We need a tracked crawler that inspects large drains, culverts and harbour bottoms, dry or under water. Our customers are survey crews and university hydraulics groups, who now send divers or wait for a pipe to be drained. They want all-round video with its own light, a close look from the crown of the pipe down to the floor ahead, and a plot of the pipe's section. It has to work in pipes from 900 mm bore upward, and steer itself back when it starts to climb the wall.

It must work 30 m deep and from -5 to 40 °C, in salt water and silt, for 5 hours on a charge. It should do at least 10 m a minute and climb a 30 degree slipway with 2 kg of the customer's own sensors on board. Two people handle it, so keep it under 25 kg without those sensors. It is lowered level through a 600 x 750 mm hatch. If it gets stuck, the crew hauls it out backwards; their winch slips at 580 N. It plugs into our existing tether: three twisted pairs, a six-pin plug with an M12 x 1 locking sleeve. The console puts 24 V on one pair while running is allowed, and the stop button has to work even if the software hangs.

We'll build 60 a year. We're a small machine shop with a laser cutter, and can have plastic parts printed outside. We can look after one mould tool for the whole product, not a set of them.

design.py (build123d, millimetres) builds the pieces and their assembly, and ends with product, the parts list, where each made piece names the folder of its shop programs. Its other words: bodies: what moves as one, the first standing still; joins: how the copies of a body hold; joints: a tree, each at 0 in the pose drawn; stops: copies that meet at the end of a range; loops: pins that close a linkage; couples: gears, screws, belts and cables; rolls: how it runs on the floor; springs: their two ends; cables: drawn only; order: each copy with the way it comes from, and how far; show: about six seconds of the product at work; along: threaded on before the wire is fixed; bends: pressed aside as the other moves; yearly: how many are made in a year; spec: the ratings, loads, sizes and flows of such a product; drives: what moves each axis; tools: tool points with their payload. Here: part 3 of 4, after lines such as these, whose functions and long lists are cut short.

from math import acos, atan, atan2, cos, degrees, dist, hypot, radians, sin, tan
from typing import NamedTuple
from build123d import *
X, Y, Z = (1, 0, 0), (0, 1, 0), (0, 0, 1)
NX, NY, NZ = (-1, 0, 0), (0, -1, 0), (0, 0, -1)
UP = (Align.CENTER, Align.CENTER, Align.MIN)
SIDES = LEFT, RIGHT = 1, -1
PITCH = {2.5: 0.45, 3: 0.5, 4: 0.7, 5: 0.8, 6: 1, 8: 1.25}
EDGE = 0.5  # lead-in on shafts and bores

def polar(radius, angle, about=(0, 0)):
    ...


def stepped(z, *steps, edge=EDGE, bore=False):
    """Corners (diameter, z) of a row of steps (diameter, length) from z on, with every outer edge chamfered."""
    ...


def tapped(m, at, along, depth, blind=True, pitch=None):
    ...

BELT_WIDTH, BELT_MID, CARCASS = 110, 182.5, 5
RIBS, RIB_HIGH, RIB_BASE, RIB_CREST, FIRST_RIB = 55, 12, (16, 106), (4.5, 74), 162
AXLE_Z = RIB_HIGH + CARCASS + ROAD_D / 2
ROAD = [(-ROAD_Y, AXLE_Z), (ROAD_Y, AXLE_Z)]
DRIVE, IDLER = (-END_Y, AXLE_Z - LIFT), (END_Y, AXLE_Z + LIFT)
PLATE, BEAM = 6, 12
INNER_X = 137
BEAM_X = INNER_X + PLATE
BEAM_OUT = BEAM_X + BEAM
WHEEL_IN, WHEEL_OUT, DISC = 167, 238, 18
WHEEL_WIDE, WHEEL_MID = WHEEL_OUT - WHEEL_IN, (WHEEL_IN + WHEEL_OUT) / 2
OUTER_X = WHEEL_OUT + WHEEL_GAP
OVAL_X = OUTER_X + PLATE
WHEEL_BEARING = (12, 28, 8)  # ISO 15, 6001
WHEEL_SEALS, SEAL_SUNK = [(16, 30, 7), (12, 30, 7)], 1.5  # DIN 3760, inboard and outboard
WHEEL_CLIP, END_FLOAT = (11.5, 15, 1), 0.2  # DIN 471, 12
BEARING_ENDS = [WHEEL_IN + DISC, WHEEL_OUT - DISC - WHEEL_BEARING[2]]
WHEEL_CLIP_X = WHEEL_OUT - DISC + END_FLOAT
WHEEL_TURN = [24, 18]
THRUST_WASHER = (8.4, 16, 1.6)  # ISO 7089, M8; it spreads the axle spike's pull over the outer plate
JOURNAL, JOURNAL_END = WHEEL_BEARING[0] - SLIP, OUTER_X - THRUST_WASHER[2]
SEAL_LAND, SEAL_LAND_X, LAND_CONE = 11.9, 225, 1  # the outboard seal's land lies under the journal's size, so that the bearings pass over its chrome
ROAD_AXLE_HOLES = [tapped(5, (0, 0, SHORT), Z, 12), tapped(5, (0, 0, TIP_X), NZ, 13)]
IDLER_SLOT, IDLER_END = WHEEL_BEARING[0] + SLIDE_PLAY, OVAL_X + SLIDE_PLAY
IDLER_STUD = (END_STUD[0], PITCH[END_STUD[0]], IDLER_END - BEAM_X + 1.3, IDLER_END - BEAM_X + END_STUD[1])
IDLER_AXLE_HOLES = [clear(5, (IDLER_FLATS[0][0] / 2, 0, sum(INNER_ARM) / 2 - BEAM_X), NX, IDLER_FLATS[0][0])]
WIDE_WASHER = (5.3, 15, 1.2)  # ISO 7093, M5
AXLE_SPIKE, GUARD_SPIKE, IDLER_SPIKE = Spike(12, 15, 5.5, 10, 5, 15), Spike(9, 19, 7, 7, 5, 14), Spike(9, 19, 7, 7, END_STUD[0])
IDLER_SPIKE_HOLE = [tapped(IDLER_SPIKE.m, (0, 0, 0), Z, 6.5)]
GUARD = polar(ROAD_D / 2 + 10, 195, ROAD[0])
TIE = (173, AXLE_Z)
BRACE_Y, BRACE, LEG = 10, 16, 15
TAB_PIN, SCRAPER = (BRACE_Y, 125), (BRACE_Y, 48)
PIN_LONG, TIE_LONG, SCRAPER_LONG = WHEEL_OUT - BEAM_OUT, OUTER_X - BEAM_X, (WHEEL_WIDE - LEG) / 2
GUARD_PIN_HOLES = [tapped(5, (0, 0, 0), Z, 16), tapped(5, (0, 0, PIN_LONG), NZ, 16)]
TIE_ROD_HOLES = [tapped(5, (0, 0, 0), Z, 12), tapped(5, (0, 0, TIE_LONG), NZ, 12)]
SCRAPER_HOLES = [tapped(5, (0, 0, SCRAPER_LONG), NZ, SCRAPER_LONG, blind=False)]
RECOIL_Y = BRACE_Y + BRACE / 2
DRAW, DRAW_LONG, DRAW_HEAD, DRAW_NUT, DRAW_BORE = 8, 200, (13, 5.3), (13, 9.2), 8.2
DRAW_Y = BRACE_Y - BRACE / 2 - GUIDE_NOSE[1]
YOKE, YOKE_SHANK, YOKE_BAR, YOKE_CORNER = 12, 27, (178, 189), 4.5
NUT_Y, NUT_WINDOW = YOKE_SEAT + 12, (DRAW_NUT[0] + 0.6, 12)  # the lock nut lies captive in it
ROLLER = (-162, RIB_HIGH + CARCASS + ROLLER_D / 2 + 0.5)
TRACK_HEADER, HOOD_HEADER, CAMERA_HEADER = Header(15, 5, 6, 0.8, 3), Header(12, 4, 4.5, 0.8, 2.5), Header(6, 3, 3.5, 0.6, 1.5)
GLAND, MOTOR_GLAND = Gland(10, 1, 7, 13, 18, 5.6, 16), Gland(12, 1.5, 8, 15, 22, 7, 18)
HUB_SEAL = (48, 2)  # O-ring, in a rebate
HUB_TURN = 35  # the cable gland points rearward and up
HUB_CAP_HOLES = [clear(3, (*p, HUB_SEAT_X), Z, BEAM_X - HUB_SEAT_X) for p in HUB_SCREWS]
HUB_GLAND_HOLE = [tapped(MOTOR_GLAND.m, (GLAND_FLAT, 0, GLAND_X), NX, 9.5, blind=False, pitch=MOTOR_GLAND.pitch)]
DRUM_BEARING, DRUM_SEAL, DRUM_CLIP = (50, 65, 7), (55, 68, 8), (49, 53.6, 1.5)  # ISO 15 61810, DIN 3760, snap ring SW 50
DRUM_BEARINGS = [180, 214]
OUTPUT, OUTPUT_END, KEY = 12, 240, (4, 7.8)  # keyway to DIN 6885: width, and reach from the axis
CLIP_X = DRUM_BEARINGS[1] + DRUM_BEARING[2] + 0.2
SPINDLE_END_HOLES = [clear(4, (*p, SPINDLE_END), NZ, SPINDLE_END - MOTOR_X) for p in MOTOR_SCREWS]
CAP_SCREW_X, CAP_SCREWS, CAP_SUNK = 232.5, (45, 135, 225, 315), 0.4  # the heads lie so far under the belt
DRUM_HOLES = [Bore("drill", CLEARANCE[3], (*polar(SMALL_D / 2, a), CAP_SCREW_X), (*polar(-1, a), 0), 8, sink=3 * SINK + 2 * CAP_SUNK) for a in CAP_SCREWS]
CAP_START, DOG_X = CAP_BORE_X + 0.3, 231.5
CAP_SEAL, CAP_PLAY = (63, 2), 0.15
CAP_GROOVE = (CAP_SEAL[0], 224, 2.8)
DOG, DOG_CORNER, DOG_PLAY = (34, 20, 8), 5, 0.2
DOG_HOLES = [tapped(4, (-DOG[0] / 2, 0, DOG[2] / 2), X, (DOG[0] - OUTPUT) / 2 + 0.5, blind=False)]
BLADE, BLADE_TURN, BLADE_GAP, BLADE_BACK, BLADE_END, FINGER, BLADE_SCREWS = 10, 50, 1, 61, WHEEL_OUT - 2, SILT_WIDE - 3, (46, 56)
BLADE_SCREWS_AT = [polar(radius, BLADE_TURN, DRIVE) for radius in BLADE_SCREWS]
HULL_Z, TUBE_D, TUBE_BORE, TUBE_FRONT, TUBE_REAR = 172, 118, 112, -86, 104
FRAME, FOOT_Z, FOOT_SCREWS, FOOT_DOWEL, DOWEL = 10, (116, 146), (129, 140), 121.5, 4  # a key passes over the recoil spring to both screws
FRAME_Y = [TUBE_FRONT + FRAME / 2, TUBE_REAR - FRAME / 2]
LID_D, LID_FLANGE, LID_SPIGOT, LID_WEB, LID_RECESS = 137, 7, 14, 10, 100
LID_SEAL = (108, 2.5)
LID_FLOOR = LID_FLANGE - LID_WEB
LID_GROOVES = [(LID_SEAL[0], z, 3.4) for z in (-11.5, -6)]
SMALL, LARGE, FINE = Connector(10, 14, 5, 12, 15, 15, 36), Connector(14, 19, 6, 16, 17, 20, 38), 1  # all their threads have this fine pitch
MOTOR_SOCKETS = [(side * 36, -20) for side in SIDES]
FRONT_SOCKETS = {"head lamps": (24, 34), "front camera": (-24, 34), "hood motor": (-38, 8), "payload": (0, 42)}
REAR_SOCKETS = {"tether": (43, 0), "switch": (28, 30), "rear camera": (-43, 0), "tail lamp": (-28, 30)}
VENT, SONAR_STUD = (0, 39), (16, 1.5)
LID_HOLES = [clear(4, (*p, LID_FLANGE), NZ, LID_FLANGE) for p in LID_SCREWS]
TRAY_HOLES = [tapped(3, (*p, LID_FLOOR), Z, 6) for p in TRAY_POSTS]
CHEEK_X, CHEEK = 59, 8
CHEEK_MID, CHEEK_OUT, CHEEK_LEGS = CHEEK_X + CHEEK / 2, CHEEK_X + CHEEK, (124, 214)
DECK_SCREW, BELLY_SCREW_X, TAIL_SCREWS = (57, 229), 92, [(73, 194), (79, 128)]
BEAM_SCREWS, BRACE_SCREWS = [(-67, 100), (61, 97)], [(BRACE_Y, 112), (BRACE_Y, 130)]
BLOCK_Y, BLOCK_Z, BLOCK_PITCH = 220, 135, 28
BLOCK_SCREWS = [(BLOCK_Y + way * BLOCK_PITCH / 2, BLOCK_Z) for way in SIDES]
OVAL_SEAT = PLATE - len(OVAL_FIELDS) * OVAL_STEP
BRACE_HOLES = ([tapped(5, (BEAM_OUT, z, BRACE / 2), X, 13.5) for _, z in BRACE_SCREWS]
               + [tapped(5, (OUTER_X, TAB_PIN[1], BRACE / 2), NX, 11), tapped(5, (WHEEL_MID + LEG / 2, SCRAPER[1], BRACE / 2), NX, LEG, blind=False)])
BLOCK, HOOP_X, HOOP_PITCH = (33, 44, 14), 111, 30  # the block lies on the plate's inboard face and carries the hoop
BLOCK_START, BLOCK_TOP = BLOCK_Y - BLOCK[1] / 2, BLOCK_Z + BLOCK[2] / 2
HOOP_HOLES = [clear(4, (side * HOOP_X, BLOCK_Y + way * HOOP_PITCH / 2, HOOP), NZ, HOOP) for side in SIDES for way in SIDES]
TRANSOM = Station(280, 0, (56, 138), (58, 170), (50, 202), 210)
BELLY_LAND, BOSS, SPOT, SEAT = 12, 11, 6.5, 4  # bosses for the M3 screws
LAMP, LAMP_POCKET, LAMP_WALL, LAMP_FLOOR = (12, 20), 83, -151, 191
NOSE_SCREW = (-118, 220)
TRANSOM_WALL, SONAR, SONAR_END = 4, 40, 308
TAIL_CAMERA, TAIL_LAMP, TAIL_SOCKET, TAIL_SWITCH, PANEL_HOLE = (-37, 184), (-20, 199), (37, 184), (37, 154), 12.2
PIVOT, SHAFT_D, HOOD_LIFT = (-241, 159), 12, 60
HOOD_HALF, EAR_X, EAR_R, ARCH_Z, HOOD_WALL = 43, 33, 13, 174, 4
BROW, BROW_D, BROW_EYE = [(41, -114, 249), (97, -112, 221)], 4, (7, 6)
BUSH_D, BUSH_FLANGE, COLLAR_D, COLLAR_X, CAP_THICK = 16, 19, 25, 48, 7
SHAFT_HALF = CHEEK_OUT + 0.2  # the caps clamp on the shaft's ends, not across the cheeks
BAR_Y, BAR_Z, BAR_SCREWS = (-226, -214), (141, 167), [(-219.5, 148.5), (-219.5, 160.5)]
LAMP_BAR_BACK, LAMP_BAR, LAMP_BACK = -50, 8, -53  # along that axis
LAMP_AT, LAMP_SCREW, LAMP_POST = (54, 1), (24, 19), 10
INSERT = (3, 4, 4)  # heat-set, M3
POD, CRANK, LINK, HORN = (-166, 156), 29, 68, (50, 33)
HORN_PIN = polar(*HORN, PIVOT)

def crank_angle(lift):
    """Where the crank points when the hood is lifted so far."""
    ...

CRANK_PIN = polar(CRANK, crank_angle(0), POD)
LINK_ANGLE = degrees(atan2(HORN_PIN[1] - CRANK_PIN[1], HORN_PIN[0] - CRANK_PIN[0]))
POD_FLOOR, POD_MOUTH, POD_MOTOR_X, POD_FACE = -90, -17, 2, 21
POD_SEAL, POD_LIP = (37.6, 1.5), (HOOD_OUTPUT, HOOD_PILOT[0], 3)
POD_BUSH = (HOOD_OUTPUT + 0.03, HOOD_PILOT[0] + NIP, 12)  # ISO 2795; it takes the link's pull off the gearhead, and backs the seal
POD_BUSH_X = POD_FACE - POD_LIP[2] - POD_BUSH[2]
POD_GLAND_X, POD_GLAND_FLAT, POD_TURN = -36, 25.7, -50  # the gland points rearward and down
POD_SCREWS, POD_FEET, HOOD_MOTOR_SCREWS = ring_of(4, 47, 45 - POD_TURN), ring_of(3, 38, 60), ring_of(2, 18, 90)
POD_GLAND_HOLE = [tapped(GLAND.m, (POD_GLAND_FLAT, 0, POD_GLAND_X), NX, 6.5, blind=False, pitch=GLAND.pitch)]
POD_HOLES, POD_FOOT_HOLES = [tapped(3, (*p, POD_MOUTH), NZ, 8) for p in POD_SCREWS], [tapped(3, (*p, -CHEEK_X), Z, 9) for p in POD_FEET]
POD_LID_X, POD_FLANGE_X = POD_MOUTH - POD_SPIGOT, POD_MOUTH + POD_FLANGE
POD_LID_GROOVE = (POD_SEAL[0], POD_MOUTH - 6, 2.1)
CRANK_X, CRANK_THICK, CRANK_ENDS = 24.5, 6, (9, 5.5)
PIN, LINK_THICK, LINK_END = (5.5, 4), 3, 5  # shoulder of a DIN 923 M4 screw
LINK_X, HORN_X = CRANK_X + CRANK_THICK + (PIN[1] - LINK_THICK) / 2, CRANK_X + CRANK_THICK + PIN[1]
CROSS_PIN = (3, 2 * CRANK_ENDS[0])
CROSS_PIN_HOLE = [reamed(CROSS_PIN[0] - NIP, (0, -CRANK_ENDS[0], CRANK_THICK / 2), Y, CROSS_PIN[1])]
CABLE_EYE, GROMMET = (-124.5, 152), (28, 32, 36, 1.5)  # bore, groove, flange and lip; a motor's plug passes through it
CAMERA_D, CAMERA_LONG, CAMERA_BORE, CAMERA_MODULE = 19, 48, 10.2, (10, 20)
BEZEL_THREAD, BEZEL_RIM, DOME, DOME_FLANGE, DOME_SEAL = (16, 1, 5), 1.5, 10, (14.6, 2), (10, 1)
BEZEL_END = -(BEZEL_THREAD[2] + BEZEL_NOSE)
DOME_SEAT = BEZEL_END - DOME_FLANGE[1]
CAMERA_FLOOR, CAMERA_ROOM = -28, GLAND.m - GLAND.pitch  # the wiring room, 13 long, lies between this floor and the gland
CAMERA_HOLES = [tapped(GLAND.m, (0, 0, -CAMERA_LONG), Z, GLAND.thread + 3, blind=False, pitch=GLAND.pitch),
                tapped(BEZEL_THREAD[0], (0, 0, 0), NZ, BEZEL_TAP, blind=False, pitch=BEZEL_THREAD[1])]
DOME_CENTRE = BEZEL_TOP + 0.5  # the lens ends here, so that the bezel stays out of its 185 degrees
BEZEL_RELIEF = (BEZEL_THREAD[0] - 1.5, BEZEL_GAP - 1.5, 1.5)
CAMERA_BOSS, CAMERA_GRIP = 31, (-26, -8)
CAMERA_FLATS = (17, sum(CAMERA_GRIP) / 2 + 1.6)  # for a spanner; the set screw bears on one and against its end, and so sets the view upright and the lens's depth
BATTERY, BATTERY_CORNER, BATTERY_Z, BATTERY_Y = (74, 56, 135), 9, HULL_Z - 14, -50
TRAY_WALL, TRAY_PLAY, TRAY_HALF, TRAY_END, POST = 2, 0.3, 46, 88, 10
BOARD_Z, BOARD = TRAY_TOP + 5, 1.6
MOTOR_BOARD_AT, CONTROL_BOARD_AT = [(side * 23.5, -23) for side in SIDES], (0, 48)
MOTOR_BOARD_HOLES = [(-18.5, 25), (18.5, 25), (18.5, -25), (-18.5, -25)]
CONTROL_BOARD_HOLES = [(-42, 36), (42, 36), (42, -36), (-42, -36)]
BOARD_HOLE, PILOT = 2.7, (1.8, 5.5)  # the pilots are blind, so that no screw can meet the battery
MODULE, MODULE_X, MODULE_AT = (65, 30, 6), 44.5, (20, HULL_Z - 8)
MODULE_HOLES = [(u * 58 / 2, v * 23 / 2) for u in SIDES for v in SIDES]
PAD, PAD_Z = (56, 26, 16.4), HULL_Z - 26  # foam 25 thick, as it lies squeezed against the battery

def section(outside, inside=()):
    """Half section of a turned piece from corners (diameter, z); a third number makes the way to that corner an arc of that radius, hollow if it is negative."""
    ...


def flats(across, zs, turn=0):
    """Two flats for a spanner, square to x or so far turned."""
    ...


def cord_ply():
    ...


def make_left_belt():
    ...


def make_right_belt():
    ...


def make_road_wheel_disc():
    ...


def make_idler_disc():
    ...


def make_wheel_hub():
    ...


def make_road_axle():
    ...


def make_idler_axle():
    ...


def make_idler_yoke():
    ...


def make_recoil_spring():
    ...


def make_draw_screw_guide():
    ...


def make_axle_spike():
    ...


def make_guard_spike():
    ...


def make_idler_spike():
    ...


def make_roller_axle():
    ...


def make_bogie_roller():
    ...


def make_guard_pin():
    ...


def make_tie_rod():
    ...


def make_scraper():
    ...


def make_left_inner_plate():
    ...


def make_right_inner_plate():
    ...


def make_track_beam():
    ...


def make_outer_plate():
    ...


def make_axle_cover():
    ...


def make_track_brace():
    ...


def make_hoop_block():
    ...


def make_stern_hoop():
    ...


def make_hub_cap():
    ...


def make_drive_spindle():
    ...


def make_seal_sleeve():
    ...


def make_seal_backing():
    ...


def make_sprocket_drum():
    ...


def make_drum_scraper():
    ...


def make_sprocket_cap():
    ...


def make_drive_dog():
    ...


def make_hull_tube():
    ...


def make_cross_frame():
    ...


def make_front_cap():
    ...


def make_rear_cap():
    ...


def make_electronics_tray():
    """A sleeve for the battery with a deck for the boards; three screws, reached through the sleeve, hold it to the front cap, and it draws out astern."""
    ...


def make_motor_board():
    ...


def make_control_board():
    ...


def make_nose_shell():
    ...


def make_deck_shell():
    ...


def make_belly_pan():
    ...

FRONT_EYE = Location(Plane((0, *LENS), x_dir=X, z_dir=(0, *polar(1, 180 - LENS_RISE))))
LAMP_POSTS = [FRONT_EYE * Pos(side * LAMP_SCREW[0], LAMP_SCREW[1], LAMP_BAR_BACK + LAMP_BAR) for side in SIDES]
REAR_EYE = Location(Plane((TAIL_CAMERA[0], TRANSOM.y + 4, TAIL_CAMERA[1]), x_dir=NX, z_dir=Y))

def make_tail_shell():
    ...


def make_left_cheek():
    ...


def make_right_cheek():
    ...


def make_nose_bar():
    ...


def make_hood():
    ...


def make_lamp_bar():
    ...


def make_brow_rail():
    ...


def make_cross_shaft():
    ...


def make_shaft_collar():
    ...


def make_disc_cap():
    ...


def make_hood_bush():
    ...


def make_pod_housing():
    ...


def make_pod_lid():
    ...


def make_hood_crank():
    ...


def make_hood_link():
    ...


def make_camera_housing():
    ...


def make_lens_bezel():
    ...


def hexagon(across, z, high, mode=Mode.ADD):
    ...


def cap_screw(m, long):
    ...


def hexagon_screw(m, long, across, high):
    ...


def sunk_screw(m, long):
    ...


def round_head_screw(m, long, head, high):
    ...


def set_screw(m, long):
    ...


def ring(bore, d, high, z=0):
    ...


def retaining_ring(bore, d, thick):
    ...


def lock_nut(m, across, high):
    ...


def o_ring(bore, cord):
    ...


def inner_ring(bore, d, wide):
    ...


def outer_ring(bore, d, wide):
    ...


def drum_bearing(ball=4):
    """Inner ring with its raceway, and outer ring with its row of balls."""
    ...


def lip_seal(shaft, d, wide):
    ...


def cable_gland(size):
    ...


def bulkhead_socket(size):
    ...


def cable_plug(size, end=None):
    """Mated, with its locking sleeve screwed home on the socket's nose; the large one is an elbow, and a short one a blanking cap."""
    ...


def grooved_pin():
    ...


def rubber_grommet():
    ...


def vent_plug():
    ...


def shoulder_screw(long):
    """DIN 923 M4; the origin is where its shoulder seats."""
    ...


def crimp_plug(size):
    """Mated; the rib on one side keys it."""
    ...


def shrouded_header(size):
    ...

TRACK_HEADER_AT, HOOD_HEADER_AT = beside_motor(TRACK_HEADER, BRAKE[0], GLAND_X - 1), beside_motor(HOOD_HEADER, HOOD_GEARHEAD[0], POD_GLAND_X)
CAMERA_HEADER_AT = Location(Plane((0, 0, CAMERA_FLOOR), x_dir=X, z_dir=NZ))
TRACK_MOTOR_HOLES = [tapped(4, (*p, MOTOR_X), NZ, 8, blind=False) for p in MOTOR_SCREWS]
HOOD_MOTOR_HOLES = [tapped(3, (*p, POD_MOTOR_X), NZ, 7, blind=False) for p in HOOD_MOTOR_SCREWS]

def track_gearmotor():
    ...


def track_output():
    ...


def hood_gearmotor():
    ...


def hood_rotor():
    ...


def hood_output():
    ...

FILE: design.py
def camera_dome():
    with BuildPart() as dome:
        revolve(section([(DOME_FLANGE[0], DOME_SEAT), (DOME_FLANGE[0], BEZEL_END), (DOME, BEZEL_END), (DOME, DOME_CENTRE), (0, DOME_CENTRE + DOME / 2, DOME / 2)]), Axis.Z)
        revolve(section([(DOME - 3, DOME_SEAT), (DOME - 3, DOME_CENTRE), (0, DOME_CENTRE + DOME / 2 - 1.5, DOME / 2 - 1.5)]), Axis.Z, mode=Mode.SUBTRACT)
    return dome.part


def fisheye_camera():
    with BuildPart() as camera:
        revolve(section(stepped(CAMERA_FLOOR, (CAMERA_MODULE[0], DOME_SEAT - CAMERA_FLOOR - 0.2), (DOME - 3.5, DOME_CENTRE - DOME_SEAT + 0.2))), Axis.Z)
        add(CAMERA_HEADER_AT * shrouded_header(CAMERA_HEADER))
    return camera.part


SONAR_LONG = SONAR_END - TUBE_REAR - LID_FLANGE


def profiling_sonar():
    with BuildPart() as sonar:
        revolve(section(stepped(-LID_WEB, (SONAR_STUD[0], LID_WEB), (SONAR, SONAR_LONG - 22), (SONAR - 4, 2), (SONAR, 20), edge=1)), Axis.Z)
    return sonar.part


PANEL_DEEP, PANEL_NUT = 18, (12, 15, 3)
TETHER_THREAD, SWITCH_THREAD = [(PANEL_NUT[0], FINE, -TRANSOM_WALL, PANEL_NUT[2] + free) for free in (11, 2)]  # the tether's plug screws its locking sleeve on beyond the nut
KNOB_LONG, KNOB_ACROSS = 6, 5  # the power switch is turned, since deep water would press a button


def panel_unit(thread, nose):
    """It is fitted from inside, and its nut from outside."""
    d, _, start, end = thread
    with BuildPart() as unit:
        revolve(section(stepped(-PANEL_DEEP, (14, PANEL_DEEP + start - 2), (17, 2), (d, end - start), (10, nose))), Axis.Z)
    return unit.part


def rotary_switch():
    root = SWITCH_THREAD[3]
    with BuildPart() as switch:
        add(panel_unit(SWITCH_THREAD, KNOB_LONG))
        flats(KNOB_ACROSS, (root + EDGE, root + KNOB_LONG))
    return switch.part


def thin_nut(m, across, high):
    with BuildPart() as nut:
        hexagon(across, 0, high)
        Hole(m / 2)
    return nut.part


def battery_pack():
    with BuildPart() as pack:
        with BuildSketch():
            RectangleRounded(*BATTERY[:2], BATTERY_CORNER)
        extrude(amount=BATTERY[2])
    return pack.part


def circuit_module():
    with BuildPart() as module:
        Box(*MODULE[:2], BOARD, align=UP)
        Box(MODULE[0] - 20, MODULE[1] - 8, MODULE[2], align=UP)
        with Locations(*MODULE_HOLES):
            Hole(BOARD_HOLE / 2)
    return module.part


def brick(*size):
    with BuildPart() as box:
        Box(*size, align=UP)
    return box.part


# ================================================================ Places
def axial(side, x, at, turn=0, way=1):
    """A round piece on an axis across the robot, its z pointing outward (way = -1: inward)."""
    return Location(Plane((side * x, *at), x_dir=(0, *polar(1, turn)), z_dir=(side * way, 0, 0)))


def flat(side, x, thick):
    return Location(Plane.YZ.offset(x if side == LEFT else -x - thick))


def facing(at, way):
    return Location(Plane(at, x_dir=Y if abs(way[0]) == 1 else X, z_dir=way))


def mouth(place, hole, above=0):
    """Where a screw stands that goes into this hole of a placed piece."""
    return place * Location(Plane(Vector(hole.at) - Vector(hole.along) * above, z_dir=-Vector(hole.along)))


def on_recoil(side, y, way):
    return facing((side * WHEEL_MID, y, IDLER[1]), way)


WHEELS = [(side, at) for side in SIDES for at in ROAD + [IDLER]]
DISC_ENDS = [(WHEEL_IN + DISC, -1), (WHEEL_OUT - DISC, 1)]
ROLLER_END = WHEEL_OUT + WIDE_WASHER[2]
GUARD_SPIKES = [(OVAL_X, TIE, 1), (OVAL_X, TAB_PIN, 1), (WHEEL_OUT, SCRAPER, 1), (WHEEL_IN, SCRAPER, -1), (WHEEL_OUT, GUARD, 1), (ROLLER_END, ROLLER, 1)]
STATORS = [axial(side, 0, DRIVE, HUB_TURN) for side in SIDES]
ROTORS = [axial(side, 0, DRIVE, FIRST_RIB) for side in SIDES]
DOGS = [rotor * Pos(0, 0, DOG_X + 0.5) for rotor in ROTORS]
FRONT_CAP = Location(Plane((0, TUBE_FRONT, HULL_Z), x_dir=X, z_dir=NY))
REAR_CAP = Location(Plane((0, TUBE_REAR, HULL_Z), x_dir=NX, z_dir=Y))
EYES = [FRONT_EYE, REAR_EYE]
POD_AT, CRANK_AT = axial(LEFT, 0, POD, POD_TURN), axial(LEFT, CRANK_X, POD, crank_angle(0))
MOTOR_GLANDS = [mouth(stator, HUB_GLAND_HOLE[0]) for stator in STATORS]
GLANDS = [mouth(POD_AT, POD_GLAND_HOLE[0])] + [mouth(eye, CAMERA_HOLES[0]) for eye in EYES]
MOTOR_PORTS = [FRONT_CAP * Pos(*p, LID_FLANGE) * Rot(0, 0, 90 - 90 * side) for side, p in zip(SIDES, MOTOR_SOCKETS)]
PORTS = {**{name: FRONT_CAP * Pos(*p, LID_FLANGE) for name, p in FRONT_SOCKETS.items()}, **{name: REAR_CAP * Pos(-x, z, LID_FLANGE) for name, (x, z) in REAR_SOCKETS.items()}}
PLUGGED = [name for name in PORTS if name != "payload"]
LAMP_SCREWS = [post * Rot(180, 0, 0) for post in LAMP_POSTS]
HEAD_LAMPS = [FRONT_EYE * Pos(side * LAMP_AT[0], LAMP_AT[1], LAMP_BACK) for side in SIDES]
YOKES = [Location(Plane((0, 0, IDLER[1] - side * YOKE / 2), x_dir=(side, 0, 0), z_dir=(0, 0, side))) for side in SIDES]
BLADES = [Location(Plane((0, *DRIVE), x_dir=(side, 0, 0), z_dir=(0, *polar(side, BLADE_TURN + 90)))) * Pos(0, 0, -BLADE / 2) for side in SIDES]
CAMERA_SCREWS = [eye * Location(Plane((0, 0, sum(CAMERA_GRIP) / 2), z_dir=NY)) for eye in EYES]
BOARDS = [Pos(*at, BOARD_Z) for at in MOTOR_BOARD_AT + [CONTROL_BOARD_AT]]
MODULES = [axial(side, MODULE_X, MODULE_AT) for side in SIDES]
PANEL = [facing((x, TRANSOM.y, z), Y) for x, z in (TAIL_SOCKET, TAIL_SWITCH)]
BROWS = [Location(Plane((side * BROW[0][0], *BROW[0][1:]), z_dir=(side * (BROW[1][0] - BROW[0][0]), BROW[1][1] - BROW[0][1], BROW[1][2] - BROW[0][2]))) for side in SIDES]
BELTS = [Location(Plane.YZ.offset(side * BELT_MID)) for side in SIDES]
LEAK_PROBE, PROBE = (0, BATTERY_Y - TRAY_WALL, HULL_Z - 44), (8, 20, 3)  # its tip hangs 2 over the bilge

if __name__ == "__main__":
    road_disc, idler_disc, wheel_hub, road_axle, idler_axle = make_road_wheel_disc(), make_idler_disc(), make_wheel_hub(), make_road_axle(), make_idler_axle()
    beam, outer_plate, axle_cover, brace, hoop_block = make_track_beam(), make_outer_plate(), make_axle_cover(), make_track_brace(), make_hoop_block()
    yoke, recoil_spring, guide, blade = make_idler_yoke(), make_recoil_spring(), make_draw_screw_guide(), make_drum_scraper()
    axle_spike, guard_spike, guard_pin, tie_rod, scraper = make_axle_spike(), make_guard_spike(), make_guard_pin(), make_tie_rod(), make_scraper()
    hub_cap, spindle, drum, sprocket_cap, dog = make_hub_cap(), make_drive_spindle(), make_sprocket_drum(), make_sprocket_cap(), make_drive_dog()
    cross_frame, motor_board, brow_rail = make_cross_frame(), make_motor_board(), make_brow_rail()
    idler_spike, roller_axle, roller = make_idler_spike(), make_roller_axle(), make_bogie_roller()
    collar, disc_cap, hood_bush, camera_housing, bezel = make_shaft_collar(), make_disc_cap(), make_hood_bush(), make_camera_housing(), make_lens_bezel()
    wheel_inner, wheel_outer, (drum_inner, drum_outer) = inner_ring(*WHEEL_BEARING), outer_ring(*WHEEL_BEARING), drum_bearing()
    cap_screws = {size: cap_screw(*size) for size in ((3, 10), (3, 12), (3, 16), (3, 40), (4, 12), (4, 16), (4, 20), (5, 16), (5, 25), (5, 30))}
    sunk_m3, sunk_m4, sunk_m5, button, tapping = sunk_screw(3, 12), sunk_screw(4, 16), sunk_screw(5, 16), round_head_screw(3, 10, 5.7, 1.65), round_head_screw(2.2, 6.5, 4.2, 1.8)
    sealing_screw, dog_screw, small_set_screw = round_head_screw(3, 25, 5.6, 2.4), set_screw(4, 8), set_screw(3, 6)
    thrust_washer, spike_washer, draw_screw, draw_nut = ring(*THRUST_WASHER), ring(*WIDE_WASHER), hexagon_screw(DRAW, DRAW_LONG, *DRAW_HEAD), lock_nut(DRAW, *DRAW_NUT)
    dowel, stud, clip, wheel_clip = ring(0, DOWEL, 16), ring(0, 5, 35, -35), retaining_ring(*DRUM_CLIP), retaining_ring(*WHEEL_CLIP)
    drum_seal, inboard_seal, outboard_seal = [lip_seal(*size) for size in (DRUM_SEAL, WHEEL_SEALS[0], (SEAL_LAND, *WHEEL_SEALS[1][1:]))]
    gland, motor_gland = cable_gland(GLAND), cable_gland(MOTOR_GLAND)
    small_socket, small_plug, large_socket, large_plug = bulkhead_socket(SMALL), cable_plug(SMALL), bulkhead_socket(LARGE), cable_plug(LARGE)
    hub_seal, cap_seal, hull_seal, dome_seal = o_ring(*HUB_SEAL), o_ring(*CAP_SEAL), o_ring(*LID_SEAL), o_ring(*DOME_SEAL)
    gearmotor, output, insert, grommet = track_gearmotor(), track_output(), ring(*INSERT, -INSERT[2]), rubber_grommet()
    sleeve, backing, ply = make_seal_sleeve(), make_seal_backing(), cord_ply()
    dome, camera, lamp, module, panel_nut = camera_dome(), fisheye_camera(), ring(0, *LAMP), circuit_module(), thin_nut(*PANEL_NUT)
    track_plug, camera_plug = crimp_plug(TRACK_HEADER), crimp_plug(CAMERA_HEADER)

    assembly = Compound(children=[
        facing((0, TUBE_FRONT + 0.15, HULL_Z), Y) * make_hull_tube(),  # Hull tube-1
        *[Location(Plane.XZ.offset(-y - FRAME / 2)) * cross_frame for y in FRAME_Y],  # Cross frame
        FRONT_CAP * make_front_cap(),  # Front cap-1
        REAR_CAP * make_rear_cap(),  # Rear cap-1
        *[cap * Pos(0, 0, z + wide / 2) * hull_seal for cap in (FRONT_CAP, REAR_CAP) for _, z, wide in LID_GROOVES],  # Hull O-ring
        *[mouth(cap, hole) * cap_screws[4, 16] for cap in (FRONT_CAP, REAR_CAP) for hole in LID_HOLES],  # End cap screw
        *[place * large_socket for place in MOTOR_PORTS],  # Motor socket
        *[place * large_plug for place in MOTOR_PORTS],  # Motor plug
        *[place * small_socket for place in PORTS.values()],  # Hull socket
        *[PORTS[name] * small_plug for name in PLUGGED],  # Hull plug
        PORTS["payload"] * cable_plug(SMALL, 22),  # Blanking cap-1
        *[place * motor_gland for place in MOTOR_GLANDS],  # Motor gland
        *[place * gland for place in GLANDS],  # Cable gland
        REAR_CAP * Pos(*VENT, LID_FLANGE) * vent_plug(),  # Vent plug-1
        REAR_CAP * Pos(0, 0, LID_FLANGE) * profiling_sonar(),  # Sonar-1
        make_electronics_tray(),  # Electronics tray-1
        *[mouth(FRONT_CAP, hole, 5) * cap_screws[3, 10] for hole in TRAY_HOLES],  # Tray screw
        facing((0, BATTERY_Y, BATTERY_Z), Y) * battery_pack(),  # Battery-1
        facing((0, TUBE_REAR + LID_FLOOR, PAD_Z), NY) * brick(*PAD),  # Battery pad-1
        *[place * motor_board for place in BOARDS[:2]],  # Motor board
        BOARDS[2] * make_control_board(),  # Control board-1
        MODULES[0] * module,  # Tether modem-1
        MODULES[1] * module,  # Computer-1
        *[place * Pos(*p, BOARD) * tapping for place, holes in zip(BOARDS, [MOTOR_BOARD_HOLES] * 2 + [CONTROL_BOARD_HOLES]) for p in holes],  # Board screw
        *[place * Pos(*p, BOARD) * tapping for place in MODULES for p in MODULE_HOLES],  # Board screw
        facing(LEAK_PROBE, NY) * brick(*PROBE),  # Leak probe-1
        make_nose_shell(),  # Nose shell-1
        make_deck_shell(),  # Deck shell-1
        make_belly_pan(),  # Belly pan-1
        make_tail_shell(),  # Tail shell-1
        *[facing((side * DECK_SCREW[0], y, DECK_SCREW[1] + SEAT), Z) * button for side in SIDES for y in FRAME_Y],  # Shell screw
        *[facing((side * BELLY_SCREW_X, y, FOOT_Z[0] - SEAT), NZ) * button for side in SIDES for y in FRAME_Y],  # Shell screw
        *[facing((side * x, TUBE_REAR + SEAT, z), Y) * button for side in SIDES for x, z in TAIL_SCREWS],  # Shell screw
        *[facing((side * CHEEK_MID, NOSE_SCREW[0], NOSE_SCREW[1] + SEAT), Z) * button for side in SIDES],  # Shell screw
        FRONT_EYE * Pos(0, 0, LAMP_BAR_BACK) * make_lamp_bar(),  # Lamp bar-1
        *[place * insert for place in LAMP_SCREWS],  # Lamp bar insert
        *[place * Pos(0, 0, LAMP_BAR) * cap_screws[3, 12] for place in LAMP_SCREWS],  # Lamp bar screw
        *[place * lamp for place in HEAD_LAMPS],  # Lamp
        facing((TAIL_LAMP[0], TRANSOM.y, TAIL_LAMP[1]), NY) * lamp,  # Lamp-3
        PANEL[0] * panel_unit(TETHER_THREAD, 3),  # Tether socket-1
        PANEL[1] * rotary_switch(),  # Power switch-1
        *[place * panel_nut for place in PANEL],  # Panel nut
        flat(LEFT, CHEEK_X, CHEEK) * make_left_cheek(),  # Left cheek-1
        flat(RIGHT, CHEEK_X, CHEEK) * make_right_cheek(),  # Right cheek-1
        *[facing((side * CHEEK_MID, TUBE_FRONT + FRAME, z), Y) * cap_screws[4, 20] for side in SIDES for z in CHEEK_LEGS],  # Cheek screw
        *[axial(side, CHEEK_X, CABLE_EYE) * grommet for side in SIDES],  # Grommet
        make_nose_bar(),  # Nose bar-1
        *[axial(side, CHEEK_OUT, at) * sunk_m4 for side in SIDES for at in BAR_SCREWS],  # Nose bar screw
        axial(LEFT, 0, PIVOT) * make_cross_shaft(),  # Cross shaft-1
        *[axial(side, 0, PIVOT) * collar for side in SIDES],  # Shaft collar
        *[axial(side, SHAFT_HALF, PIVOT) * disc_cap for side in SIDES],  # Disc cap
        *[axial(side, SHAFT_HALF + CAP_THICK, PIVOT) * sunk_m4 for side in SIDES],  # Disc cap screw
        make_hood(),  # Hood-1
        *[axial(side, 0, PIVOT) * hood_bush for side in SIDES],  # Hood bush
        *[place * brow_rail for place in BROWS],  # Brow rail
        *[eye * camera_housing for eye in EYES],  # Camera housing
        *[eye * camera for eye in EYES],  # Camera
        *[eye * CAMERA_HEADER_AT * camera_plug for eye in EYES],  # Camera plug
        *[eye * Pos(0, 0, DOME_SEAT - 0.375) * dome_seal for eye in EYES],  # Dome O-ring
        *[eye * dome for eye in EYES],  # Camera dome
        *[eye * bezel for eye in EYES],  # Lens bezel
        *[place * Pos(0, 0, CAMERA_BOSS / 2 - 0.5) * insert for place in CAMERA_SCREWS],  # Camera insert
        *[place * Pos(0, 0, CAMERA_FLATS[0] / 2 + 6) * small_set_screw for place in CAMERA_SCREWS],  # Camera set screw
        POD_AT * make_pod_housing(),  # Pod housing-1
        POD_AT * make_pod_lid(),  # Pod lid-1
        POD_AT * ring(*POD_BUSH, POD_BUSH_X),  # Pod bush-1
        POD_AT * hood_gearmotor(),  # Hood gear motor-1
        POD_AT * hood_rotor(),  # Hood gear motor rotor-1
        POD_AT * HOOD_HEADER_AT * crimp_plug(HOOD_HEADER),  # Pod plug-1
        axial(LEFT, 0, POD, crank_angle(0)) * hood_output(),  # Hood gear motor output-1
        POD_AT * Pos(0, 0, POD_LID_GROOVE[1] + POD_LID_GROOVE[2] / 2) * o_ring(*POD_SEAL),  # Pod O-ring-1
        POD_AT * Pos(0, 0, POD_FACE - POD_LIP[2]) * lip_seal(*POD_LIP),  # Pod shaft seal-1
        *[POD_AT * Pos(*p, POD_FLANGE_X) * cap_screws[3, 12] for p in POD_SCREWS],  # Pod lid screw
        *[POD_AT * Pos(*p, POD_FACE) * sealing_screw for p in HOOD_MOTOR_SCREWS],  # Sealing screw
        *[mouth(POD_AT, hole, CHEEK) * cap_screws[3, 16] for hole in POD_FOOT_HOLES],  # Pod screw
        CRANK_AT * make_hood_crank(),  # Hood crank-1
        mouth(CRANK_AT, CROSS_PIN_HOLE[0], -CROSS_PIN[1]) * ring(0, *CROSS_PIN),  # Cross pin-1
        axial(LEFT, LINK_X, CRANK_PIN, LINK_ANGLE) * make_hood_link(),  # Hood link-1
        axial(LEFT, CRANK_X + CRANK_THICK, CRANK_PIN) * shoulder_screw(PIN[1]),  # Link pin-1
        axial(LEFT, HOOD_HALF, HORN_PIN) * grooved_pin(),  # Fork pin-1
        flat(LEFT, INNER_X, PLATE) * make_left_inner_plate(),  # Left inner plate-1
        flat(RIGHT, INNER_X, PLATE) * make_right_inner_plate(),  # Right inner plate-1

        *[axial(side, BEAM_X - 16, (y, FOOT_DOWEL)) * dowel for side in SIDES for y in FRAME_Y],  # Dowel
        *[axial(side, BEAM_X, (y, z)) * cap_screws[5, 16] for side in SIDES for y in FRAME_Y for z in FOOT_SCREWS],  # Foot screw
        *[flat(side, BEAM_X, BEAM) * beam for side in SIDES],  # Track beam
        *[axial(side, INNER_X, at, way=-1) * sunk_m4 for side in SIDES for at in BEAM_SCREWS],  # Beam screw
        *[axial(side, BEAM_X, at) * road_axle for side in SIDES for at in ROAD],  # Road axle
        *[axial(side, BEAM_X, TIE) * tie_rod for side in SIDES],  # Tie rod
        *[axial(side, INNER_X, at, way=-1) * sunk_m5 for side in SIDES for at in ROAD + [TIE]],  # Axle screw
        *[Location(Plane((0, BRACE_Y + side * BRACE / 2, 0), x_dir=(side, 0, 0), z_dir=(0, -side, 0))) * brace for side in SIDES],  # Track brace
        *[axial(side, INNER_X, at, way=-1) * cap_screws[5, 30] for side in SIDES for at in BRACE_SCREWS],  # Brace screw
        *[axial(side, WHEEL_MID + 17.5, SCRAPER) * stud for side in SIDES],  # Scraper stud
        *[axial(side, x, SCRAPER) * scraper for side in SIDES for x in (WHEEL_IN, WHEEL_OUT - SCRAPER_LONG)],  # Scraper
        *[axial(side, BEAM_OUT, GUARD) * guard_pin for side in SIDES],  # Guard pin
        *[axial(side, BEAM_OUT, ROLLER) * roller_axle for side in SIDES],  # Roller axle
        *[axial(side, 0, ROLLER) * roller for side in SIDES],  # Bogie roller
        *[axial(side, BEAM_X, at, way=-1) * cap_screws[5, 25] for side in SIDES for at in (GUARD, ROLLER)],  # Guard pin screw
        *[Pos(0, BLOCK_Y, BLOCK_TOP - BLOCK[2]) * Rot(0, 0, 90 - 90 * side) * hoop_block for side in SIDES],  # Hoop block
        *[axial(side, BEAM_X, at) * cap_screws[5, 16] for side in SIDES for at in BLOCK_SCREWS],  # Block screw
        Pos(0, 0, BLOCK_TOP) * make_stern_hoop(),  # Stern hoop-1
        *[mouth(Pos(0, 0, BLOCK_TOP), hole) * cap_screws[4, 20] for hole in HOOP_HOLES],  # Hoop screw
        *[axial(side, BEAM_X, IDLER) * idler_axle for side in SIDES],  # Idler axle
        *[place * yoke for place in YOKES],  # Idler yoke
        *[mouth(axial(side, BEAM_X, IDLER), IDLER_AXLE_HOLES[0]) * cap_screws[5, 25] for side in SIDES],  # Yoke screw
        *[on_recoil(side, RECOIL_Y, Y) * recoil_spring for side in SIDES],  # Recoil spring
        *[on_recoil(side, RECOIL_Y - BRACE, NY) * guide for side in SIDES],  # Draw screw guide
        *[on_recoil(side, DRAW_Y, NY) * draw_screw for side in SIDES],  # Draw screw
        *[on_recoil(side, NUT_Y, Y) * Rot(0, 0, 90) * draw_nut for side in SIDES],  # Draw screw nut
        *[axial(side, WHEEL_IN, at) * wheel_hub for side, at in WHEELS],  # Wheel hub
        *[axial(side, x, at, turn, way) * road_disc for side in SIDES for at, turn in zip(ROAD, WHEEL_TURN) for x, way in DISC_ENDS],  # Road wheel disc
        *[axial(side, x, IDLER, 0, way) * idler_disc for side in SIDES for x, way in DISC_ENDS],  # Idler disc
        *[axial(side, x, at) * wheel_outer for side, at in WHEELS for x in BEARING_ENDS],  # Wheel bearing outer ring
        *[axial(side, x, at) * wheel_inner for side, at in WHEELS for x in BEARING_ENDS],  # Wheel bearing inner ring
        *[axial(side, WHEEL_CLIP_X, at) * wheel_clip for side, at in WHEELS],  # Wheel circlip
        *[axial(side, WHEEL_IN + SEAL_SUNK, at) * inboard_seal for side, at in WHEELS],  # Inboard wheel seal
        *[axial(side, WHEEL_OUT - SEAL_SUNK, at, way=-1) * outboard_seal for side, at in WHEELS],  # Outboard wheel seal
        *[axial(side, JOURNAL_END, at) * thrust_washer for side in SIDES for at in ROAD],  # Thrust washer
        *[stator * hub_cap for stator in STATORS],  # Hub cap
        *[stator * spindle for stator in STATORS],  # Drive spindle
        *[stator * sleeve for stator in STATORS],  # Seal sleeve
        *[stator * Pos(0, 0, BEAM_X - 1.35) * hub_seal for stator in STATORS],  # Hub O-ring
        *[mouth(stator, hole) * cap_screws[3, 40] for stator in STATORS for hole in HUB_CAP_HOLES],  # Hub screw
        *[stator * gearmotor for stator in STATORS],  # Track gear motor
        *[stator * TRACK_HEADER_AT * track_plug for stator in STATORS],  # Hub plug
        *[rotor * output for rotor in ROTORS],  # Track gear motor output
        *[mouth(stator, hole) * cap_screws[4, 12] for stator in STATORS for hole in SPINDLE_END_HOLES],  # Motor screw
        *[rotor * drum for rotor in ROTORS],  # Sprocket drum
        *[rotor * Pos(0, 0, WHEEL_IN) * drum_seal for rotor in ROTORS],  # Drum shaft seal
        *[rotor * Pos(0, 0, WHEEL_IN + DRUM_SEAL[2]) * backing for rotor in ROTORS],  # Seal backing
        *[rotor * Pos(0, 0, x) * drum_outer for rotor in ROTORS for x in DRUM_BEARINGS],  # Drum bearing outer ring
        *[stator * Pos(0, 0, x) * drum_inner for stator in STATORS for x in DRUM_BEARINGS],  # Drum bearing inner ring
        *[stator * Pos(0, 0, CLIP_X) * clip for stator in STATORS],  # Retaining ring
        *[place * dog for place in DOGS],  # Drive dog
        *[mouth(place, DOG_HOLES[0], 8 - (DOG[0] - OUTPUT) / 2) * dog_screw for place in DOGS],  # Dog set screw
        *[rotor * sprocket_cap for rotor in ROTORS],  # Sprocket cap
        *[rotor * Pos(0, 0, CAP_GROOVE[1] + CAP_GROOVE[2] / 2) * cap_seal for rotor in ROTORS],  # Sprocket O-ring
        *[mouth(rotor, hole, -CAP_SUNK) * sunk_m3 for rotor in ROTORS for hole in DRUM_HOLES],  # Sprocket screw
        *[place * blade for place in BLADES],  # Drum scraper
        *[axial(side, BEAM_X, at, way=-1) * cap_screws[4, 20] for side in SIDES for at in BLADE_SCREWS_AT],  # Drum scraper screw
        BELTS[0] * make_left_belt(),  # Left belt-1
        BELTS[1] * make_right_belt(),  # Right belt-1
        *[place * ply for place in BELTS],  # Cord ply
        *[flat(side, OUTER_X, PLATE) * outer_plate for side in SIDES],  # Outer plate
        *[axial(side, OVAL_X, (0, AXLE_Z), 90 - side * 90) * axle_cover for side in SIDES],  # Axle cover
        *[axial(side, OVAL_X + OVAL_SEAT, at) * axle_spike for side in SIDES for at in ROAD],  # Axle spike
        *[axial(side, x, at) * spike_washer for side in SIDES for x, at in ((IDLER_END, IDLER), (WHEEL_OUT, ROLLER))],  # Spike washer
        *[axial(side, IDLER_END + WIDE_WASHER[2], IDLER) * idler_spike for side in SIDES],  # Idler spike
        *[axial(side, x, at, way=way) * guard_spike for side in SIDES for x, at, way in GUARD_SPIKES],  # Guard spike
    ])


# ================================================================ The product
ALUMINIUM, STAINLESS, NYLON = "aluminium 6061-T6", "stainless steel 316", "PA12"
BRIGHT, BLACK, GREY, DARK = "aluminium", "#1c1c1e paint", "#85878a paint", "#4c4e51 paint"


def threads(holes):
    return [{"male": False, "d": h.d, "pitch": h.pitch, "from": list(h.at), "to": list(h.end)} for h in holes if h.kind == "tap"]


def male(d, pitch, start, end):
    return [{"male": True, "d": d, "pitch": pitch, "from": [0, 0, start], "to": [0, 0, end]}]


MADE = {
    "Hull tube": (ALUMINIUM, BRIGHT), "Cross frame": (ALUMINIUM, BLACK), "Front cap": (ALUMINIUM, BRIGHT), "Rear cap": (ALUMINIUM, BRIGHT),
    "Electronics tray": (NYLON, "white plastic"), "Motor board": ("FR4", "green plastic"), "Control board": ("FR4", "green plastic"),
    "Nose shell": (NYLON, DARK), "Deck shell": (NYLON, GREY), "Belly pan": (NYLON, "#2e3032 paint"), "Tail shell": (NYLON, DARK), "Lamp bar": (ALUMINIUM, BLACK),
    "Left cheek": (ALUMINIUM, BRIGHT), "Right cheek": (ALUMINIUM, BRIGHT), "Nose bar": (ALUMINIUM, DARK), "Cross shaft": (STAINLESS, "stainless steel"),
    "Shaft collar": (STAINLESS, "stainless steel"), "Disc cap": (STAINLESS, "stainless steel"), "Hood": (NYLON, "#6e7073 paint"), "Hood bush": ("acetal (POM)", "black plastic"),
    "Brow rail": (ALUMINIUM, BLACK), "Camera housing": (ALUMINIUM, DARK), "Lens bezel": (ALUMINIUM, GREY, male(*BEZEL_THREAD[:2], -BEZEL_THREAD[2], BEZEL_RELIEF[1])),
    "Pod housing": (ALUMINIUM, BLACK), "Pod lid": (ALUMINIUM, BLACK), "Hood crank": (STAINLESS, "stainless steel"), "Hood link": ("phosphor bronze", "bronze"),
    "Left inner plate": (ALUMINIUM, BRIGHT), "Right inner plate": (ALUMINIUM, BRIGHT), "Track beam": (ALUMINIUM, BLACK), "Outer plate": (ALUMINIUM, BRIGHT), "Axle cover": (ALUMINIUM, BRIGHT),
    "Road axle": (STAINLESS, "stainless steel", threads(ROAD_AXLE_HOLES)), "Idler axle": (STAINLESS, "stainless steel", male(*IDLER_STUD)),
    "Tie rod": (ALUMINIUM, BLACK, threads(TIE_ROD_HOLES)), "Track brace": (ALUMINIUM, BLACK, threads(BRACE_HOLES)), "Scraper": (ALUMINIUM, DARK, threads(SCRAPER_HOLES)),
    "Guard pin": (ALUMINIUM, DARK, threads(GUARD_PIN_HOLES)), "Hoop block": (ALUMINIUM, BLACK), "Wheel hub": (ALUMINIUM, DARK), "Road wheel disc": (ALUMINIUM, BRIGHT),
    "Idler disc": (ALUMINIUM, BRIGHT), "Hub cap": (ALUMINIUM, BRIGHT), "Drive spindle": (ALUMINIUM, BRIGHT), "Sprocket drum": (ALUMINIUM, BRIGHT), "Sprocket cap": (ALUMINIUM, BRIGHT),
    "Drive dog": (STAINLESS, "stainless steel"), "Left belt": ("rubber NBR", "black rubber"), "Right belt": ("rubber NBR", "black rubber"),
    "Axle spike": (STAINLESS, "blackened steel", male(*AXLE_SPIKE.thread)), "Guard spike": (STAINLESS, "blackened steel", male(*GUARD_SPIKE.thread)),
    "Seal sleeve": (STAINLESS, "stainless steel"), "Seal backing": (STAINLESS, "stainless steel"), "Idler spike": (STAINLESS, "blackened steel", threads(IDLER_SPIKE_HOLE)),
    "Roller axle": (STAINLESS, "stainless steel", threads(GUARD_PIN_HOLES)), "Bogie roller": ("acetal (POM)", "black plastic"), "Stern hoop": (ALUMINIUM, BLACK),
    "Idler yoke": (ALUMINIUM, BRIGHT), "Recoil spring": ("stainless steel 304", "stainless steel"), "Draw screw guide": ("acetal (POM)", "black plastic"), "Drum scraper": (ALUMINIUM, BLACK),
}
MADE["Camera housing"] += (threads(CAMERA_HOLES),)
FASTENERS = {  # A4 stainless; screws and spikes go into metal with thread lock, but the draw screws are greased and the board screws dry
    "End cap screw": "ISO4762 M4x16", "Tray screw": "ISO4762 M3x10", "Board screw": "TAPPING 2.2x6.5", "Shell screw": "ISO7380 M3x10", "Cheek screw": "ISO4762 M4x20",
    "Nose bar screw": "ISO10642 M4x16", "Disc cap screw": "ISO10642 M4x16", "Camera set screw": "ISO4026 M3x6", "Pod lid screw": "ISO4762 M3x12",
    "Pod screw": "ISO4762 M3x16", "Cross pin": "ISO2338 3x18", "Dowel": "ISO2338 4x16", "Foot screw": "ISO4762 M5x16", "Beam screw": "ISO10642 M4x16", "Axle screw": "ISO10642 M5x16",
    "Brace screw": "ISO4762 M5x30", "Scraper stud": "ROD M5x35", "Guard pin screw": "ISO4762 M5x25", "Block screw": "ISO4762 M5x16", "Hoop screw": "ISO4762 M4x20",
    "Draw screw": "ISO4017 M8x200", "Draw screw nut": "ISO7040 M8", "Yoke screw": "ISO4762 M5x25", "Thrust washer": "ISO7089 M8", "Drum scraper screw": "ISO4762 M4x20", "Lamp bar screw": "ISO4762 M3x12",
    "Hub screw": "ISO4762 M3x40", "Motor screw": "ISO4762 M4x12", "Dog set screw": "ISO4026 M4x8", "Sprocket screw": "ISO10642 M3x12",
    "Cable gland": "GLAND M10", "Motor gland": "GLAND M12",  # with an O-ring under the flange, IP68 at 5 bar
}
O_RINGS = {"Hull O-ring": LID_SEAL, "Hub O-ring": HUB_SEAL, "Sprocket O-ring": CAP_SEAL, "Pod O-ring": POD_SEAL, "Dome O-ring": DOME_SEAL}
TRACK_MOTOR = "brushless gear motor 24 V 60 W 4500 rpm, planetary 80:1, with Hall sensors, open-collector encoder and 0.1 N m brake with 18 V coil, on a 12-pin header"
HOOD_DRIVE = "DC gear motor 24 V 2 W, planetary 500:1, with cross-drilled shaft, absolute encoder, 0.004 N m brake with 18 V coil, and suppression capacitors, on a 7-pin header"


def socket_threads(size):
    return male(size.stud, FINE, -LID_WEB, 0) + male(size.nose, FINE, size.flange, size.nose_end)


def plug_thread(size):
    return threads([tapped(size.nose, (0, 0, size.flange + 1), Z, size.nose_end - size.flange - 1, pitch=FINE)])


UNITS = {
    "Track gear motor": (TRACK_MOTOR, "steel", "black paint", 640, threads(TRACK_MOTOR_HOLES)), "Track gear motor output": (TRACK_MOTOR, "steel", "steel", 40),
    "Hood gear motor": (HOOD_DRIVE, "steel", "steel", 165, threads(HOOD_MOTOR_HOLES)), "Hood gear motor rotor": (HOOD_DRIVE, "steel", "steel", 25),
    "Hood gear motor output": (HOOD_DRIVE, "steel", "stainless steel", 15),
    "Drum bearing outer ring": ("ball bearing 61810-2RS C3 50x65x7", "bearing steel 100Cr6", "steel", 32), "Drum bearing inner ring": ("ball bearing 61810-2RS C3 50x65x7", "bearing steel 100Cr6", "steel", 20),
    "Drum shaft seal": ("double-lip shaft seal 55x68x8, 5 bar", "rubber NBR", "black rubber", 17), "Pod shaft seal": ("double-lip shaft seal 8x12x3, 5 bar", "rubber NBR", "black rubber", 1),
    "Inboard wheel seal": ("double-lip shaft seal 16x30x7 with stainless spring", "rubber NBR", "black rubber", 6),
    "Outboard wheel seal": ("double-lip shaft seal 12x30x7 with stainless spring", "rubber NBR", "black rubber", 7),
    "Retaining ring": ("flat snap ring SW 50", "stainless spring steel 301", "stainless steel", 6), "Wheel circlip": ("circlip DIN 471 12x1", "stainless spring steel 301", "stainless steel", 0.6),
    "Spike washer": ("wide washer ISO 7093 M5", STAINLESS, "stainless steel", 1.5), "Link pin": ("shoulder screw DIN 923 M4x4", STAINLESS, "stainless steel", 2, male(4, 0.7, -5, 0)),
    "Fork pin": ("half-length grooved pin ISO 8741 5x18", STAINLESS, "stainless steel", 3), "Pod bush": ("sintered bronze bush ISO 2795 8x12x12", "sintered bronze", "bronze", 5),
    "Sealing screw": ("pan head sealing screw M3x25 with an O-ring under its head", STAINLESS, "stainless steel", 1.5, male(3, PITCH[3], -25, 0)),
    "Hub plug": ("keyed 12-pin crimp plug JST PHD with friction lock, 3 A", "PA6", "white plastic", 1), "Pod plug": ("keyed 7-pin crimp plug Molex PicoBlade with friction lock, 1 A", "PA6", "white plastic", 0.3),
    "Camera plug": ("keyed 4-pin crimp plug JST SH with friction lock, 1 A", "PA6", "white plastic", 0.1),
    "Motor socket": ("wet-mateable 12-pin bulkhead socket M14x1 with O-ring and flying leads, 60 V 5 A, 100 m", STAINLESS, "stainless steel", 34, socket_threads(LARGE)),
    "Motor plug": ("wet-mateable 12-pin elbow plug with locking sleeve, moulded on its cable, 60 V 5 A, 100 m", "rubber CR", "black rubber", 18, plug_thread(LARGE)),
    "Hull socket": ("wet-mateable bulkhead socket M10x1, 2 to 8 pins, with O-ring and flying leads, 60 V 10 A, 100 m", STAINLESS, "stainless steel", 16, socket_threads(SMALL)),
    "Hull plug": ("wet-mateable plug, 2 to 8 pins, with locking sleeve, moulded on its cable, 60 V 10 A, 100 m", "rubber CR", "black rubber", 9, plug_thread(SMALL)),
    "Blanking cap": ("sealing cap for a wet-mateable socket", "rubber CR", "black rubber", 4, plug_thread(SMALL)),
    "Grommet": ("rubber grommet 28x32x8", "rubber EPDM", "black rubber", 4), "Cord ply": ("endless rubberised aramid cord ply 104x1", "fabric", "black rubber", 150),
    "Vent plug": ("vacuum test plug M10x1 with O-ring and 0.5 bar relief valve", STAINLESS, "stainless steel", 14, male(SMALL.stud, FINE, -GLAND.thread, 0)),
    "Sonar": ("pipe profiling sonar 24 V 3 W, 100 m, M16x1.5 bulkhead stud with O-ring", "acetal (POM)", "black plastic", 420, male(*SONAR_STUD, -LID_WEB, 0)),
    "Battery": ("lithium-ion battery 6S4P 21.6 V 14 Ah 302 Wh with protection board, thermistor and a fused charging lead with blocking diode", "PVC", "blue plastic", 1250),
    "Battery pad": ("self-adhesive foam pad 56x26x25", "foam", "black foam", 4),
    "Computer": ("single-board computer 5 V 3 W, 65x30, with side-entry JST GH headers for USB, UART and Ethernet", "FR4", "green plastic", 16),
    "Tether modem": ("two-wire tether modem module 5 V 2 W, 65x30, with side-entry JST GH headers", "FR4", "blue plastic", 18),
    "Leak probe": ("leak sensor probe", "FR4", "blue plastic", 1), "Lamp": ("potted LED lamp 24 V 2 W 200 lm, dimming itself above 70 C, IP68 to 50 m, 12x20", ALUMINIUM, "black paint", 8),
    "Camera": ("USB camera 5 V 0.6 W with 185 degree lens and 4-pin header, 10x30", "brass C360", "black paint", 5), "Camera dome": ("glass dome port 10 mm with flange", "glass", "clear", 1),
    "Tether socket": ("wet-mateable 6-pin socket M12x1 with moulded-on lead, 60 V 5 A", STAINLESS, "black rubber", 26, male(*TETHER_THREAD)),
    "Power switch": ("sealed rotary on-off switch with detents M12x1 IP68 to 50 m with moulded-on lead, 30 V 10 A", STAINLESS, "stainless steel", 16, male(*SWITCH_THREAD)),
    "Panel nut": ("thin nut M12x1", STAINLESS, "stainless steel", 2, threads([tapped(12, (0, 0, 0), Z, 3, pitch=1)])),
}
pieces = {
    **{name: {"folder": name.lower().replace(" ", "_"), **dict(zip(("material", "finish", "threads"), facts))} for name, facts in MADE.items()},
    **{name: {"bought": size, "material": STAINLESS, "finish": "stainless steel"} for name, size in FASTENERS.items()},
    **{name: {"bought": f"ORING {bore}x{cord}", "material": "rubber NBR"} for name, (bore, cord) in O_RINGS.items()},
    **{name: dict(zip(("bought", "material", "finish", "grams", "threads"), facts)) for name, facts in UNITS.items()},
    **{f"Wheel bearing {race} ring": {"bought": "BEARING 6001", "material": "stainless steel 420", "finish": "stainless steel"} for race in ("outer", "inner")},  # hardened, 2RS, C3
    "Camera insert": {"bought": "INSERT M3x4"}, "Lamp bar insert": {"bought": "INSERT M3x4"},
}
pieces["Retaining ring"]["flexible"] = pieces["Wheel circlip"]["flexible"] = True


def copies(name, first, count=1):
    return [f"{name}-{k}" for k in range(first, first + count)]


def share(name, k, count=1):
    """The copies of the k-th of several like groups, each of which has count of them."""
    return copies(name, k * count + 1, count)


def put(names, way=None, travel=0):
    return {"put": names, **({"from": list(way), "travel": travel} if way else {})}


def stretched_on(names):
    """O-rings are stretched into their grooves."""
    return {"put": names, "in_place": "opened"}


def group(name, steps, way, travel):
    return [{"group": name, "steps": steps}, put([f"@{name}"], way, travel)]


def axis_of(place, way=1):
    return tuple(way * v for v in Plane(place).z_dir)


def bearing(kind, number):
    return [f"{kind} bearing outer ring-{number}", f"{kind} bearing inner ring-{number}"]


bodies = {"frame": ["Hull tube-1"]}
joints, joins, couples, stops, bends, springs, drives, track_order = [], [], [], [], [], [], [], []
